Hand-over after the visit to the reptile shop chain

They want a glass terrarium for small lizards, snakes, spiders and insects, for their shops and for customers at home. We expect 3,000 a year. It should sell in the middle of the market, so cost matters, but it must look tidy in a living room.

**Where it stands.** On flat shelving, in a space 700 mm wide, 550 mm deep and 350 mm high. Tanks stand side by side and the aisle is narrow, so in daily use nothing may reach out beyond the shelf. One person lifts it empty: 13 kg at most.

**Daily use**
- The keeper reaches in from the front, through an opening at least 200 mm wide and 150 mm high.
- One finger opens it, with 5 N at most. Busy staff will throw it open.
- Whatever moves at the front comes out for washing without tools.
- The base takes 15 litres of damp soil, about 15 kg, and must not leak.
- A heater cable goes in with its plug on. The plug is up to 50 mm across. The way in is then closed round the cable.

**Animals and air**
- With everything shut, no gap may be wider than 3 mm. Ventilation holes may be 2 mm at most, because feeder insects gather there.
- Air must pass through without a fan: at least 30 cm² of free opening in, and as much out. The front should stay clear of mist.

**Loads and surroundings**
- A keeper leans a forearm on whatever edge lies under it: 100 N over about 80 mm.
- A hand presses on the front with 50 N.
- On the top shelf, a 2 kg lamp may stand on the tank.
- Inside it is wet every day and up to 40 °C.

## Design

**A box that can only open at the front**

Neighbouring tanks block the sides, and the shelf above blocks the top. I choose a box 600 mm long, 450 mm deep and 293 mm high. That leaves 57 mm under the next shelf, enough for air but not for an arm to reach down into the tank, so a lid is out. Hinged front doors would be leaves almost 300 mm wide, and 450 mm of tank plus 300 mm of leaf passes the 550 mm shelf. So the front gets two sliding panes, which stay in their own plane.

The glass thickness follows from the mass. All panes together are 4,450 cm³ at 4 mm, or 11.1 kg at 2.5 g/cm³. At 5 mm they would be 13.9 kg, over the limit before anything else is added. Every pane is 4 mm float glass, and the fixed ones are bonded with silicone, without a frame. The floor lies flat on the shelf and carries the soil in plain compression. The walls stand on it, and the roof lies on the sides.

**Keeping soil away from the air**

Fresh air should enter low at the front and rise past the doors, to keep them clear. An upright perforated strip under the doors is the obvious way. For 30 cm² at 23% open it needs 23 mm of holes plus its held edges, about 31 mm of height, just where ground animals are watched. I lay the strip flat instead, since the shelf has depth to spare. A front plate and a barrier, both 81 mm high, stand 54.6 mm apart with the vent across their tops. Air comes in under an arch in the front plate.

The barrier is sealed to floor and sides. Behind it the base holds 592 × 379.5 × 81.5 mm = 18.3 litres. Even full of water, the pressure at the floor is only 0.8 kPa, so 0.5 mm of silicone between panes and corner beads with 4 mm legs will do. The beads are small for a tank and depend on careful gunning.

The roof stops 81 mm short of the back, and a second vent closes that gap. Both vents are 1 mm aluminium 5052-H32, punched on a turret press. The front one has 5,184 holes of 1 mm (41 cm²), fine because it lies level with the soil. The roof one has 4,608 holes of 1.5 mm (81 cm²). The same area in 1 mm holes would take about 10,400. The price is that the very smallest flies get through the roof.

**Doors that slide, stop and lift out**

Each door is 314 × 195 mm and weighs 0.61 kg. It rests in a groove of a lower rail and is kept upright by an upper one. With a friction of 0.4 it needs 0.4 × 6 N = 2.4 N, so rollers would only add parts and catch soil. The grooves are 4.8 mm wide, which gives 0.8 mm of play, with a 1 mm rib between them. The doors pass 1.8 mm apart.

To take a door out, the keeper lifts it, swings its foot forward and lowers it. The lower groove is therefore shallow, 3 mm, and the upper one deep, 10 mm. The room over the door is the sum of what can go wrong: 3 mm of groove, 1.5 mm for three panes cut to ±0.5 mm, 0.6 mm for glue under two rails, 0.4 mm of roof sag and 0.5 mm spare, so 6 mm. The door still stands 4 mm in the upper rail, and at least 2.5 mm with the panes at their worst.

Shut, each door meets a 0.8 mm polyurethane pad on the side pane, so glass never strikes glass there. The doors overlap by 37.6 mm. Opening ends after 241 mm, when the rear door's knob meets the front door's edge. The knob takes that blow, so it is solid acrylic, 16 mm across, bonded over its whole 201 mm² face. I estimate 550 N for a door thrown at 0.5 m/s, which is 550/201 = 2.7 MPa of shear. The front door's edge strikes 3.8 mm above the glue, which adds 550 × 3.8/(π × 16³/32) = 5 MPa of pull at the rim of the bond. That must be tested.

**What a forearm does to the sill**

The lower rail straddles the front plate. If 100 N over 80 mm lands on its rear lip alone, the 1.5 mm web bends at the plate's edge: 100 × 7/(80 × 1.5²/6) = 23 MPa, about half of what rigid PVC bears.

The glass below worries me more. The arch is 476 mm wide and 50 mm high, which leaves 31 mm of glass at the crown. As a plain beam that gives (100 × 476/4)/(4 × 31²/6) = 19 MPa at a cut edge. Float glass breaks at some 45 MPa under a short load, but cut edges vary. The arch has 160 cm² of opening, four times the vent's, so I must lower it rather than trust a keeper's arm to 19 MPa. At 30 mm high it still gives 95 cm², and the stress falls to 19 × 31²/51² = 7 MPa.

**Rails, glass and the cable port**

Both rails and the barrier's cap are PVC extrusions sawn to 591 mm. Each section runs to 1.8 km a year, which justifies a die, and wet soil does not harm it. From 20 to 40 °C a rail would outgrow the glass by about 0.7 mm, and it has 0.5 mm free at each end.

The panes are bought cut and edge-ground. The back is drilled and the front plate's arch is cut by waterjet. The cable enters through the back, where the shelf has room behind the tank. I buy a desk grommet in ABS for a 60 mm hole, since moulds of our own would not pay at 3,000 a year. Its clear bore is 56 mm. The flange and cap are on the inside, so an animal that pushes only seats them harder. The hole's lower edge is 89 mm up, above the barrier's top at 85.5 mm.

**Putting it together**

The floor is laid down and its bead gunned. The sides go on, then back, barrier and front plate with silicone on their ends, and the corners are beaded. Lower rail, front vent and barrier cap are joined as one sill and lowered over both panes. Pads and grommet follow. The roof goes on with its rail and vent already glued under it. Once that has cured, the doors are swung in and the knobs bonded.

**Against the brief**

- Shelf space: met. 601 × 476 × 293 mm over seams, left knob and port sleeve, open or shut.
- Mass: met, about 11.5 kg.
- Soil: 18.3 litres, met. Each base still gets a water test. Water that drips through the front vent lands outside the barrier and can run out under the arch: a leak, so that part is missed. A 4 mm silicone bead across the floor there must hold it until it is wiped up, and takes at most 19 cm² of the arch.
- Opening: met, 241 × 186 mm at either end, under the deeper upper rail.
- Opening force: 2.4 N by estimate; to be tested with soil in the track.
- Thrown open: to be tested.
- Doors out without tools: the lift is met, with 0.5 mm spare at the worst sizes; the swing is to be tested with the thickest glass in the narrowest grooves, because the upper grooves must become deeper. A lamp on the roof adds about 0.6 mm of sag, so it must come off first. The toughened roof may bow by 3 mm per metre, 1.8 mm here, so it must be laid bow upward. At mid-length that leaves the doors only 0.7 mm in the upper rail at the worst, which the 0.4 mm roundings of door and rail use up, so the upper grooves must be 2 mm deeper.
- Gaps: met with the port shut, but only if no groove is wider than 4.8 mm and no rib between grooves thicker than 1 mm, which the rails' drawings must demand. The widest gap, between the doors with all play taken up, is 2.6 mm, and with the thinnest glass, 3.8 mm, it is 1 + 2 × (4.8 − 3.8) = 3.0 mm, all that is allowed. Missed with a cable in, because a slot about as wide as the cable stays open beside it and must be plugged, with a slit foam plug packed with each tank. There is no gasket, so tiny insects can pass between the doors.
- Vent holes: met, 1 and 1.5 mm.
- Air: met, 41 cm² in and 81 cm² out. Misting is to be tested.
- Plug: met, 56 mm bore.
- Forearm: to be tested on the arch and on the front vent.
- Hand on the front: the upper rail's rib, 12 mm long with the deeper grooves, reaches 50 × 12/(100 × 1²/6) = 36 MPa if 100 mm of it carries the load; to be tested.
- Lamp: (20/4 + 22/8) × 592/(365 × 4²/6) = 4.7 MPa if the roof's whole depth shares it. A lamp at the free front edge gives more, and one on the roof vent pulls on its glue, so both are to be tested. The roof is not for leaning on, yet a forearm's 100 N gives 17 MPa by the same sum, and more at the edge, so it must be toughened glass, which costs more.
- 40 °C and wet: met; the PVC bears 60 °C.
- Price: not costed; parts, dies and assembly must be priced before release.

**Arms on glass, drips and the cable slot**

The lower arch, the bead, the plug, the toughened roof, the deeper upper rail and the limit on the grooves' and ribs' widths are not yet in the model that follows. All six hold up its release.

design.py (build123d, millimetres) builds the pieces and their assembly, and ends with product, the parts list, where each made piece names the folder of its shop programs. Its other words: bodies: what moves as one, the first standing still; joins: how the copies of a body hold; joints: a tree, each at 0 in the pose drawn; holds_by: the pair that keeps a setting, or hand, or load; lifts_off: kept on by its weight, or free to be pulled out; stops: copies that meet at the end of a range; order: each copy with the way it comes from, and how far; show: about six seconds of the product at work; in_place: wound, tied or threaded where it sits; carries: the load of its use; yearly: how many are made in a year; spec: the ratings, loads, sizes and flows of such a product.

FILE: design.py
"""Glass terrarium with two sliding doors, a vented sill and a cable port."""
from math import radians, sin, tan

from build123d import *
from build123d.topology import SkipClean


# Glass box; y = 0 is the front edge of the sides
LENGTH, DEPTH, HEIGHT = 600, 450, 293
GLASS = 4  # the fixed panes' ground arrises are left off
CUT = 0.5  # tolerance either way of the panes that set the doors' height
BOND = 0.5  # silicone between two panes
BEAD = 4  # legs of the silicone bead in the corners
INSIDE = LENGTH - 2 * GLASS
SPAN = INSIDE - 2 * BOND  # all that stands between the sides
WALL_Z = GLASS + BOND
ROOF_Z = HEIGHT - GLASS
WALL_H = ROOF_Z - BOND - WALL_Z
BACK_Y = DEPTH - GLASS
ROOF_D = 365
PLATE_H = 81  # front plate and barrier
SILL_Z = WALL_Z + PLATE_H
ARCH_W, ARCH_H = 476, 50  # air inlet under the front plate

# Extruded track for 4 mm glass
RAIL_Y = 2
RAIL_WALL, RAIL_R = 1.5, 0.4
RAIL_WEB = 1  # the rib between the doors and the upper rail's glued back
PLAY = 0.4  # each side of a pane
GROOVE = GLASS + 2 * PLAY
TRACK_PITCH = GROOVE + RAIL_WEB
LEG_PITCH = GROOVE + RAIL_WALL  # the legs that straddle a fixed pane
RAIL_W = TRACK_PITCH + GROOVE + 2 * RAIL_WALL
LOWER_H, UPPER_H = 15, 11
CAP_H = 8  # barrier cap
LOWER_GROOVE = 3
LOWER_LEG = LOWER_H - LOWER_GROOVE - RAIL_WALL
FLUTE_R, FLUTE_DEEP = 2, 0.3  # line along the lower rail's face
SLOT, LEDGE = 1.5, 4.5  # take the front vent's edges
PLATE_Y = RAIL_Y + RAIL_WALL + PLAY

# Vents
SHEET = 1
FRONT_HOLES = 1, 2, 18  # diameter, pitch, rows: Rv 1-2, 23% open, fine because it lies level with the soil
ROOF_HOLES = 1.5, 3, 24  # Rv 1.5-3, 23% open
STAGGER = sin(radians(60))  # from row to row, in pitches
FIELDS, FIELD_L = 24, 24  # a field is one stroke of the cluster punch wide
FRONT_VENT_W = 50
ROOF_LAP = 10  # glued under the roof
ROOF_VENT_W, ROOF_VENT_Z = BACK_Y - ROOF_D + ROOF_LAP, ROOF_Z - SHEET
ROOF_FIELD_Y = -42  # middle of the holes, from the back pane
VENT_FLANGE, BEND_R = 10, 1  # folded down against the back pane
VENT_Y = RAIL_Y + LEG_PITCH + RAIL_WALL + PLAY + FRONT_VENT_W / 2
BARRIER_Y = VENT_Y + FRONT_VENT_W / 2 + RAIL_WALL + 2 * PLAY

# Doors
DOOR_W = 314
GLUE_FILM, ROOF_SAG, LIFT_SPARE = 0.3, 0.4, 0.5  # the film lies under each rail
DOOR_LIFT = LOWER_GROOVE + 3 * CUT + 2 * GLUE_FILM + ROOF_SAG + LIFT_SPARE  # room over a door, to lift it out
DOOR_Z = SILL_Z + RAIL_WALL
DOOR_H = ROOF_Z - RAIL_WEB - DOOR_LIFT - DOOR_Z
DOOR_CORNER, ARRIS = 2, 0.4
BUMPER_D, BUMPER_Z = 8, 174
BUMPER_H = 0.8  # the slit beside a shut door is narrower than the vents' holes
DOOR_X = INSIDE / 2 - BUMPER_H - DOOR_W / 2
LEFT_Y, RIGHT_Y = PLATE_Y, PLATE_Y + TRACK_PITCH  # front faces
KNOB_D = 16
KNOB_H, KNOB_R = 12, 6
KNOB_INSET, KNOB_Z = 27, 188
KNOB_X = DOOR_X + DOOR_W / 2 - KNOB_INSET
TRAVEL = KNOB_X - KNOB_D / 2 - (DOOR_W / 2 - DOOR_X)  # until the right knob meets the left door

# Cable port: a stock 60 mm furniture grommet of three mouldings; z = 0 is the glass, +z points into the tank
PORT_X, PORT_Z, PORT_HOLE = -140, 119, 60
FLANGE_D, FLANGE_BEVEL = 71, 4
FLANGE_H, FLANGE_EDGE = 3, 1.2
SLEEVE_D, SLEEVE_L, BORE = 59.5, 22, 56
CAP_D, SEAT_D = 60, 60.6
CAP_T = 2
SEAT_Z = FLANGE_H - CAP_T
NOTCH_WAY, NOTCH_ANGLE, NOTCH_FLAT = 223, 94, 12  # cap and shutter have the same notch
NOTCH = [(x, side * x * tan(radians(NOTCH_ANGLE / 2))) for x, side in ((NOTCH_FLAT, 1), (NOTCH_FLAT, -1), (CAP_D, -1), (CAP_D, 1))]
SKIRT_TIGHT, SKIRT_BAND = 0.04, 2.5  # the cap is a push fit at any angle, on a band too short to wedge
SKIRT_L, SKIRT_LEAD, SKIRT_LIP = 5, 0.4, 0.5  # the lip clips the shutter tight under the cap
SHUTTER_R, SHUTTER_T, SHUTTER_PLAY = 27, 1.5, 0.1
SHUTTER_Z = SEAT_Z - SHUTTER_T
SHUTTER_LAP = 8  # degrees that the shut edge runs on under the cap
GRIP_IN, GRIP_OUT, GRIP_ANGLE = 19, 26, 6  # finger rib, which is also the shutter's stop
GRIP_PROUD, GRIP_R = 3, 1  # the rib stands proud of the cap, so that a finger finds it at both stops

CORNER = (Align.MIN, Align.MIN)
UPRIGHT = (Align.CENTER, Align.MIN, Align.MIN)
STANDING = (Align.CENTER, Align.CENTER, Align.MIN)


def pane(x, y, z):
    with BuildPart() as glass:
        Box(x, y, z, align=UPRIGHT)
    return glass.part


def make_floor():
    return pane(LENGTH, DEPTH, GLASS)


def make_side():
    return pane(GLASS, DEPTH, WALL_H)


def make_roof():
    return pane(LENGTH, ROOF_D, GLASS)


def make_barrier():
    return pane(SPAN, GLASS, PLATE_H)


def make_back():
    with BuildPart() as back:
        with BuildSketch(Plane.XZ):
            Rectangle(SPAN, WALL_H, align=(Align.CENTER, Align.MIN))
            with Locations((PORT_X, PORT_Z - WALL_Z)):
                Circle(PORT_HOLE / 2, mode=Mode.SUBTRACT)
        extrude(amount=-GLASS)
    return back.part


def make_front_plate():
    arch_r = (ARCH_W**2 / 4 + ARCH_H**2) / (2 * ARCH_H)
    with BuildPart() as plate:
        with BuildSketch(Plane.XZ):
            Rectangle(SPAN, PLATE_H, align=(Align.CENTER, Align.MIN))
            with Locations((0, ARCH_H - arch_r)):
                Circle(arch_r, mode=Mode.SUBTRACT)
        extrude(amount=-GLASS)
    return plate.part


def make_door():
    with BuildPart() as door:
        with BuildSketch(Plane.XZ):
            RectangleRounded(DOOR_W, DOOR_H, DOOR_CORNER, align=(Align.CENTER, Align.MIN))
        extrude(amount=-GLASS)
        chamfer(door.faces().filter_by(Axis.Y).edges(), ARRIS)
    return door.part


def make_bed_seam():
    """Silicone that the walls stand in, wiped down over the floor's edge."""
    with BuildPart() as bed:
        with Locations((0, -BOND, 0)):
            Box(LENGTH + 2 * BOND, DEPTH + 2 * BOND, WALL_Z, align=UPRIGHT)
        Box(LENGTH, DEPTH, GLASS, align=UPRIGHT, mode=Mode.SUBTRACT)
        for width, front, rear in ((ARCH_W, 0, BARRIER_Y), (INSIDE, PLATE_Y + GLASS, BARRIER_Y), (INSIDE, BARRIER_Y + GLASS, BACK_Y)):
            with Locations((0, front, 0)):
                Box(width, rear - front, WALL_Z, align=UPRIGHT, mode=Mode.SUBTRACT)
    return bed.part


def beads(front, rear, top):
    """The beads round the floor and up the four corners of one room."""
    with BuildPart() as room:
        with Locations((0, front, GLASS)):
            Box(INSIDE, rear - front, top - GLASS, align=UPRIGHT)
        whole = room.part
        chamfer(room.edges().group_by(Axis.Z)[0] + room.edges().filter_by(Axis.Z), BEAD)
    return whole - room.part


def make_corner_seam():
    """Silicone on the ends of back, barrier and front plate, with the beads in all inside corners."""
    under_rail = SILL_Z - LOWER_LEG
    tub = beads(BARRIER_Y + GLASS, BACK_Y, ROOF_VENT_Z)
    chamber = beads(PLATE_Y + GLASS, BARRIER_Y, under_rail)
    with BuildPart() as seam:
        add([tub, chamber])
        with Locations((0, 0, under_rail)):
            Box(LENGTH, DEPTH / 2, HEIGHT, align=UPRIGHT, mode=Mode.SUBTRACT)
        Box(ARCH_W, BARRIER_Y / 2, HEIGHT, align=UPRIGHT, mode=Mode.SUBTRACT)
        with BuildSketch(Plane.XZ.offset(-BACK_Y)):  # beads that carry the roof vent's ends
            with Locations((INSIDE / 2, ROOF_VENT_Z)):
                Polygon((0, 0), (-BEAD, 0), (0, -BEAD), align=None)
            mirror(about=Plane.YZ)
        extrude(amount=ROOF_VENT_W)
        with Locations((0, BACK_Y - BEND_R - SHEET, ROOF_Z - VENT_FLANGE)):  # room for its flange
            Box(SPAN, BEND_R + SHEET, VENT_FLANGE, align=UPRIGHT, mode=Mode.SUBTRACT)
        for y, height in ((PLATE_Y, PLATE_H), (BARRIER_Y, PLATE_H), (BACK_Y, WALL_H)):
            with Locations((0, y, WALL_Z)), GridLocations(SPAN + BOND, 0, 2, 1):
                Box(BOND, GLASS, height, align=UPRIGHT)
    return seam.part


def make_roof_seam():
    with BuildPart() as seam:
        Box(GLASS, ROOF_D, BOND, align=UPRIGHT)
    return seam.part


def make_upper_rail():
    """Two deep grooves. Origin: the top front edge."""
    with BuildPart() as rail:
        with BuildSketch(Plane.YZ) as section:
            Rectangle(RAIL_W, UPPER_H, align=(Align.MIN, Align.MAX))
            with Locations((RAIL_WALL, -RAIL_WEB), (RAIL_WALL + TRACK_PITCH, -RAIL_WEB)):
                Rectangle(GROOVE, UPPER_H, align=(Align.MIN, Align.MAX), mode=Mode.SUBTRACT)
            fillet(section.vertices(), RAIL_R)
        extrude(amount=SPAN / 2, both=True)
    return rail.part


def make_lower_rail():
    """Two shallow grooves over a channel for the front plate. Origin: the face, level with the plate's top."""
    with BuildPart() as rail:
        with BuildSketch(Plane.YZ) as section:
            Rectangle(RAIL_W, RAIL_WALL + LOWER_GROOVE, align=CORNER)
            with Locations((RAIL_WALL, RAIL_WALL), (RAIL_WALL + TRACK_PITCH, RAIL_WALL)):
                Rectangle(GROOVE, LOWER_GROOVE, align=CORNER, mode=Mode.SUBTRACT)
            with Locations((0, -LOWER_LEG), (LEG_PITCH, -LOWER_LEG)):
                Rectangle(RAIL_WALL, LOWER_LEG, align=CORNER)
            with Locations((LEG_PITCH + RAIL_WALL, -SLOT - RAIL_WALL)):
                Rectangle(LEDGE, RAIL_WALL, align=CORNER)
            fillet(section.vertices(), RAIL_R)
            with Locations((FLUTE_DEEP - FLUTE_R, RAIL_WALL / 2)):
                Circle(FLUTE_R, mode=Mode.SUBTRACT)
        extrude(amount=SPAN / 2, both=True)
    return rail.part


def make_barrier_cap():
    """A channel with a slot toward the front. Origin: the channel's front, level with the barrier's top."""
    with BuildPart() as cap:
        with BuildSketch(Plane.YZ) as section:
            with Locations((0, RAIL_WALL - CAP_H), (LEG_PITCH, RAIL_WALL - CAP_H)):
                Rectangle(RAIL_WALL, CAP_H, align=CORNER)
            Rectangle(LEG_PITCH, RAIL_WALL, align=CORNER)
            with Locations((-LEDGE, 0), (-LEDGE, -SLOT - RAIL_WALL)):
                Rectangle(LEDGE, RAIL_WALL, align=CORNER)
            fillet(section.vertices(), RAIL_R)
        extrude(amount=SPAN / 2, both=True)
    return cap.part


def perforated(front, rear, holes, middle):
    """A strip from y = front to rear: a plain margin round like tiles, each two rows of a field, about y = middle."""
    hole, pitch, rows = holes
    row = pitch * STAGGER
    pair = (-pitch / 4, -row / 2), (pitch / 4, row / 2)
    with BuildPart() as tile:
        with BuildSketch(), Locations(*pair):
            Rectangle(FIELD_L, row)
            with GridLocations(pitch, 0, FIELD_L // pitch, 1):
                Circle(hole / 2, mode=Mode.SUBTRACT)
        extrude(amount=SHEET)
    with BuildPart() as margin:
        with BuildSketch():
            with Locations((0, front)):
                Rectangle(SPAN, rear - front, align=(Align.CENTER, Align.MIN))
            with Locations((0, middle)), GridLocations(0, 2 * row, 1, rows // 2), Locations(*pair):
                Rectangle(FIELDS * FIELD_L, row, mode=Mode.SUBTRACT)
        extrude(amount=SHEET)
    tiles = [Pos(0, middle) * place * tile.part for place in GridLocations(FIELD_L, 2 * row, FIELDS, rows // 2)]
    with SkipClean():
        return margin.part.fuse(*tiles, glue=True)


def make_front_vent():
    return perforated(-FRONT_VENT_W / 2, FRONT_VENT_W / 2, FRONT_HOLES, 0)


def make_roof_vent():
    """Origin: on the underside, in the plane of the flange's outer face."""
    bend = BEND_R + SHEET
    strip = perforated(-ROOF_VENT_W, -bend, ROOF_HOLES, ROOF_FIELD_Y)
    with BuildPart() as flange:
        with BuildSketch(Plane.YZ):
            with Locations((-bend, -BEND_R)):
                Circle(bend)
                Circle(BEND_R, mode=Mode.SUBTRACT)
                Rectangle(bend, bend, align=CORNER, mode=Mode.INTERSECT)
            with Locations((-SHEET, SHEET - VENT_FLANGE)):
                Rectangle(SHEET, VENT_FLANGE - bend, align=CORNER)
        extrude(amount=SPAN / 2, both=True)
    with SkipClean():
        return strip.fuse(flange.part, glue=True)


def make_knob():
    with BuildPart() as knob:
        Cylinder(KNOB_D / 2, KNOB_H, align=STANDING)
        fillet(knob.edges().sort_by(Axis.Z)[-1], KNOB_R)
    return knob.part


def make_bumper():
    with BuildPart() as bumper:
        Cylinder(BUMPER_D / 2, BUMPER_H, align=STANDING)
    return bumper.part


def make_port_sleeve():
    with BuildPart() as sleeve:
        with BuildSketch(Plane.XZ):
            Polygon(
                (BORE / 2, -SLEEVE_L),
                (SLEEVE_D / 2, -SLEEVE_L),
                (SLEEVE_D / 2, 0),
                (FLANGE_D / 2, 0),
                (FLANGE_D / 2, FLANGE_EDGE),
                (FLANGE_D / 2 - FLANGE_BEVEL, FLANGE_H),
                (SEAT_D / 2, FLANGE_H),
                (SEAT_D / 2, SEAT_Z),
                (BORE / 2, SEAT_Z),
                align=None,
            )
        revolve(axis=Axis.Z)
    return sleeve.part


def make_port_cap():
    """A disc on a short skirt. The notch opens toward +x, through the skirt too, so that a cable can be laid in."""
    inner, outer, tip = SHUTTER_R + SHUTTER_PLAY, (BORE + SKIRT_TIGHT) / 2, SEAT_Z - SKIRT_L
    with BuildPart() as cap:
        with BuildSketch(Plane.XZ):
            Polygon(
                (inner, SEAT_Z),
                (inner, SHUTTER_Z),
                (inner - SKIRT_LIP, SHUTTER_Z),
                (inner, tip),
                (outer - SKIRT_LEAD, tip),
                (outer, SEAT_Z - SKIRT_BAND),
                (outer, SEAT_Z),
                align=None,
            )
        revolve(axis=Axis.Z)
        with Locations((0, 0, SEAT_Z)):
            Cylinder(CAP_D / 2, CAP_T, align=STANDING)
        with BuildSketch():
            Polygon(*NOTCH, align=None)
        extrude(amount=SLEEVE_L, both=True, mode=Mode.SUBTRACT)
    return cap.part


def make_port_shutter():
    """A notched disc; its closing edge lies along +x, and the finger rib stands a little behind it."""
    with BuildPart() as shutter:
        with BuildSketch():
            Circle(SHUTTER_R)
            Polygon(*NOTCH, align=None, rotation=NOTCH_ANGLE / 2, mode=Mode.SUBTRACT)
        extrude(amount=SHUTTER_T)
        with BuildSketch(Plane.XZ.rotated((0, 0, -SHUTTER_LAP))) as rib:
            with Locations((GRIP_IN, SHUTTER_T)):
                Rectangle(GRIP_OUT - GRIP_IN, CAP_T + GRIP_PROUD, align=CORNER)
            fillet(rib.vertices().group_by(Axis.Y)[-1], GRIP_R)
        revolve(axis=-Axis.Z, revolution_arc=GRIP_ANGLE)
    return shutter.part


if __name__ == "__main__":
    side, door, knob, bumper, roof_seam = make_side(), make_door(), make_knob(), make_bumper(), make_roof_seam()
    side_x = (LENGTH - GLASS) / 2
    port = Pos(PORT_X, BACK_Y, PORT_Z) * Rot(90, 0, 0) * Rot(0, 0, NOTCH_WAY)
    assembly = Compound(children=[
        Pos(0, 0, 0) * make_floor(),  # Floor-1
        *[Pos(x, 0, WALL_Z) * side for x in (-side_x, side_x)],  # Side
        Pos(0, BACK_Y, WALL_Z) * make_back(),  # Back-1
        Pos(0, BARRIER_Y, WALL_Z) * make_barrier(),  # Barrier-1
        Pos(0, PLATE_Y, WALL_Z) * make_front_plate(),  # Front plate-1
        Pos(0, 0, ROOF_Z) * make_roof(),  # Roof-1
        Pos(0, 0, 0) * make_bed_seam(),  # Bed seam-1
        Pos(0, 0, 0) * make_corner_seam(),  # Corner seam-1
        *[Pos(x, 0, ROOF_Z - BOND) * roof_seam for x in (-side_x, side_x)],  # Roof seam
        Pos(0, RAIL_Y, SILL_Z) * make_lower_rail(),  # Lower rail-1
        Pos(0, RAIL_Y, ROOF_Z) * make_upper_rail(),  # Upper rail-1
        Pos(0, BARRIER_Y - PLAY - RAIL_WALL, SILL_Z) * make_barrier_cap(),  # Barrier cap-1
        Pos(0, VENT_Y, SILL_Z - SLOT) * make_front_vent(),  # Front vent-1
        Pos(0, BACK_Y, ROOF_VENT_Z) * make_roof_vent(),  # Roof vent-1
        Pos(-DOOR_X, LEFT_Y, DOOR_Z) * door,  # Door-1
        Pos(DOOR_X, RIGHT_Y, DOOR_Z) * door,  # Door-2
        Pos(-KNOB_X, LEFT_Y, KNOB_Z) * Rot(90, 0, 0) * knob,  # Knob-1
        Pos(KNOB_X, RIGHT_Y, KNOB_Z) * Rot(90, 0, 0) * knob,  # Knob-2
        Pos(-INSIDE / 2, LEFT_Y + GLASS / 2, BUMPER_Z) * Rot(0, 90, 0) * bumper,  # Bumper-1
        Pos(INSIDE / 2, RIGHT_Y + GLASS / 2, BUMPER_Z) * Rot(0, -90, 0) * bumper,  # Bumper-2
        port * make_port_sleeve(),  # Port sleeve-1
        port * make_port_cap(),  # Port cap-1
        port * Pos(0, 0, SHUTTER_Z) * make_port_shutter(),  # Port shutter-1
    ])


def glass(size):
    return {"bought": f"float glass {GLASS} mm, ground edges, {size}", "material": "glass", "finish": "clear glass"}


SEALANT = {"bought": "black aquarium silicone sealant, cured in place", "material": "silicone", "finish": "black rubber"}
GROMMET = {"bought": f"desk cable grommet {PORT_HOLE}, flange {FLANGE_D}, push-in cap with friction shutter, grey", "material": "ABS", "finish": "#77797b plastic"}
RAIL_GREY = "#b9bccb plastic"
UP, FRONT, REAR = [0, 0, 1], [0, -1, 0], [0, 1, 0]
SHUT, OPEN = SHUTTER_LAP + NOTCH_ANGLE / 2, SHUTTER_LAP + GRIP_ANGLE - NOTCH_ANGLE / 2

product = {
    "name": "Glass terrarium with sliding doors",
    "yearly": 3000,
    "pieces": {
        "Floor": glass(f"{LENGTH} x {DEPTH}"),
        "Side": glass(f"{DEPTH} x {WALL_H:g} +-{CUT}"),
        "Back": glass(f"{SPAN:g} x {WALL_H:g}, one {PORT_HOLE} mm hole"),
        "Barrier": glass(f"{SPAN:g} x {PLATE_H}"),
        "Front plate": glass(f"{SPAN:g} x {PLATE_H} +-{CUT}, arch {ARCH_W} x {ARCH_H}"),
        "Roof": glass(f"{LENGTH} x {ROOF_D}"),
        "Door": glass(f"{DOOR_W} x {DOOR_H:g} +-{CUT}, polished"),
        "Bed seam": SEALANT,
        "Corner seam": SEALANT,
        "Roof seam": SEALANT,
        "Lower rail": {"folder": "lower_rail", "material": "PVC", "finish": RAIL_GREY},
        "Upper rail": {"folder": "upper_rail", "material": "PVC", "finish": RAIL_GREY},
        "Barrier cap": {"folder": "barrier_cap", "material": "PVC", "finish": RAIL_GREY},
        "Front vent": {"folder": "front_vent", "material": "aluminium 5052-H32", "finish": "aluminium"},
        "Roof vent": {"folder": "roof_vent", "material": "aluminium 5052-H32", "finish": "aluminium"},
        "Knob": {"bought": f"solid clear acrylic glue-on knob for sliding glass {KNOB_D} x {KNOB_H}", "material": "acrylic", "finish": "clear"},
        "Bumper": {"bought": f"clear stick-on bumper pad {BUMPER_D} x {BUMPER_H}", "material": "polyurethane", "finish": "clear"},
        "Port sleeve": GROMMET,
        "Port cap": GROMMET,
        "Port shutter": GROMMET,
    },
    "bodies": {
        "tank": ["Floor-1"],
        "left door": ["Door-1", "Knob-1"],
        "right door": ["Door-2", "Knob-2"],
        "shutter": ["Port shutter-1"],
    },
    "joins": [
        *[["Bed seam-1", copy, "glue"] for copy in ("Floor-1", "Side-1", "Side-2", "Back-1", "Barrier-1", "Front plate-1")],
        *[["Corner seam-1", copy, "glue"] for copy in ("Floor-1", "Side-1", "Side-2", "Back-1", "Barrier-1", "Front plate-1")],
        *[[f"Roof seam-{n}", copy, "glue"] for n in (1, 2) for copy in (f"Side-{n}", "Roof-1")],
        *[[f"Knob-{n}", f"Door-{n}", "glue"] for n in (1, 2)],  # UV-curing glass glue over the whole face
        *[[f"Bumper-{n}", f"Side-{n}", "glue"] for n in (1, 2)],
        # rails, vents, knobs and sleeve are drawn without their film of glue
        ["Lower rail-1", "Front plate-1", "glue"],
        ["Barrier cap-1", "Barrier-1", "glue"],
        ["Front vent-1", "Lower rail-1", "glue"],
        ["Front vent-1", "Barrier cap-1", "glue"],
        ["Upper rail-1", "Roof-1", "glue"],
        ["Roof vent-1", "Back-1", "glue"],
        ["Roof vent-1", "Roof-1", "glue"],
        ["Roof vent-1", "Corner seam-1", "glue"],
        ["Port sleeve-1", "Back-1", "glue"],
    ],
    "joints": [
        # A door only rests in its track; to come out it is lifted into the upper rail and swung forward at the foot
        # The doors share the travel: each has all of it while the other is shut, and friction holds it where it is left
        {"name": "left slide", "type": "slide", "on": "tank", "moves": "left door", "at": [-DOOR_X, LEFT_Y + GLASS / 2, DOOR_Z], "axis": [1, 0, 0], "range": [0, TRAVEL], "lifts_off": True},
        {"name": "right slide", "type": "slide", "on": "tank", "moves": "right door", "at": [DOOR_X, RIGHT_Y + GLASS / 2, DOOR_Z], "axis": [-1, 0, 0], "range": [0, TRAVEL], "lifts_off": True},
        {"name": "shutter turn", "type": "hinge", "on": "tank", "moves": "shutter", "at": [PORT_X, BACK_Y - SHUTTER_Z, PORT_Z], "axis": FRONT, "range": [OPEN, SHUT], "holds_by": ["Port cap-1", "Port shutter-1"]},
    ],

    "stops": [
        {"joint": "left slide", "at": 0, "between": ["Door-1", "Bumper-1"]},
        {"joint": "left slide", "at": TRAVEL, "between": ["Door-1", "Knob-2"]},
        {"joint": "right slide", "at": 0, "between": ["Door-2", "Bumper-2"]},
        {"joint": "right slide", "at": TRAVEL, "between": ["Knob-2", "Door-1"]},
        *[{"joint": "shutter turn", "at": end, "between": ["Port shutter-1", "Port cap-1"]} for end in (OPEN, SHUT)],
    ],
    "order": [
        {"put": ["Floor-1"]},
        {"put": ["Bed seam-1"], "in_place": "poured"},  # all seams are gunned as a paste
        {"put": ["Side-1", "Side-2"], "from": UP, "travel": 20},
        {"put": ["Back-1", "Barrier-1", "Front plate-1"], "from": UP, "travel": HEIGHT},
        {"put": ["Corner seam-1"], "in_place": "poured"},  # the panes' ends are coated before they are stood up
        {"group": "sill", "steps": [
            {"put": ["Lower rail-1"]},
            {"put": ["Front vent-1"], "from": REAR, "travel": 15},
            {"put": ["Barrier cap-1"], "from": REAR, "travel": 15},
        ]},
        {"put": ["@sill"], "from": UP, "travel": HEIGHT},
        {"put": ["Bumper-1"], "path": [[10, 0, 0], [0, -30, 0]]},
        {"put": ["Bumper-2"], "path": [[-10, 0, 0], [0, -30, 0]]},
        {"put": ["Port sleeve-1", "Port cap-1", "Port shutter-1"], "path": [[0, -40, 0], [0, 0, HEIGHT]]},
        {"put": ["Door-2"], "from": UP, "travel": HEIGHT},  # the maker lifts and swings both doors in last, once the roof has cured
        {"put": ["Door-1"], "from": UP, "travel": HEIGHT},
        {"put": ["Roof seam-1", "Roof seam-2"], "in_place": "poured"},
        {"group": "top", "steps": [
            {"put": ["Roof-1"]},
            {"put": ["Upper rail-1", "Roof vent-1"], "from": [0, 0, -1], "travel": 20},
        ]},
        {"put": ["@top"], "from": UP, "travel": 30},
        {"put": ["Knob-1", "Knob-2"], "from": FRONT, "travel": 30},
    ],
    "show": [
        {"move": {"left slide": TRAVEL}, "seconds": 1.3},
        {"move": {"shutter turn": SHUT}, "seconds": 0.8},
        {"move": {"left slide": 0}, "seconds": 1.3},
        {"move": {"right slide": TRAVEL}, "seconds": 1.3},
        {"move": {"right slide": 0, "shutter turn": 0}, "seconds": 1.3},
    ],
    "carries": [{"on": ["Floor-1"], "newtons": 150}, {"on": ["Roof-1"], "newtons": 20}],  # damp soil; a lamp
    "spec": {
        "size": [LENGTH, None, HEIGHT],  # knob and port stand out of the depth
        "grams": 11500,
        "work": [{"drive": slide, "by": "finger", "out": slide, "travel": TRAVEL} for slide in ("left slide", "right slide")],
        "loads": [  # a hand on knob, sill and port
            {"on": "Knob-1", "newtons": 100, "way": [1, 0, 0]},
            {"on": "Lower rail-1", "newtons": 100, "way": [0, 0, -1], "at": [0, PLATE_Y, DOOR_Z]},
            {"on": "Port cap-1", "newtons": 50, "way": REAR},
            {"on": "Port shutter-1", "newtons": 30, "way": REAR},
        ],
        "flows": [{"of": "air", "in": [0, VENT_Y, ARCH_H / 2], "out": [0, BACK_Y + ROOF_FIELD_Y, ROOF_Z - 5]}],
    },
}
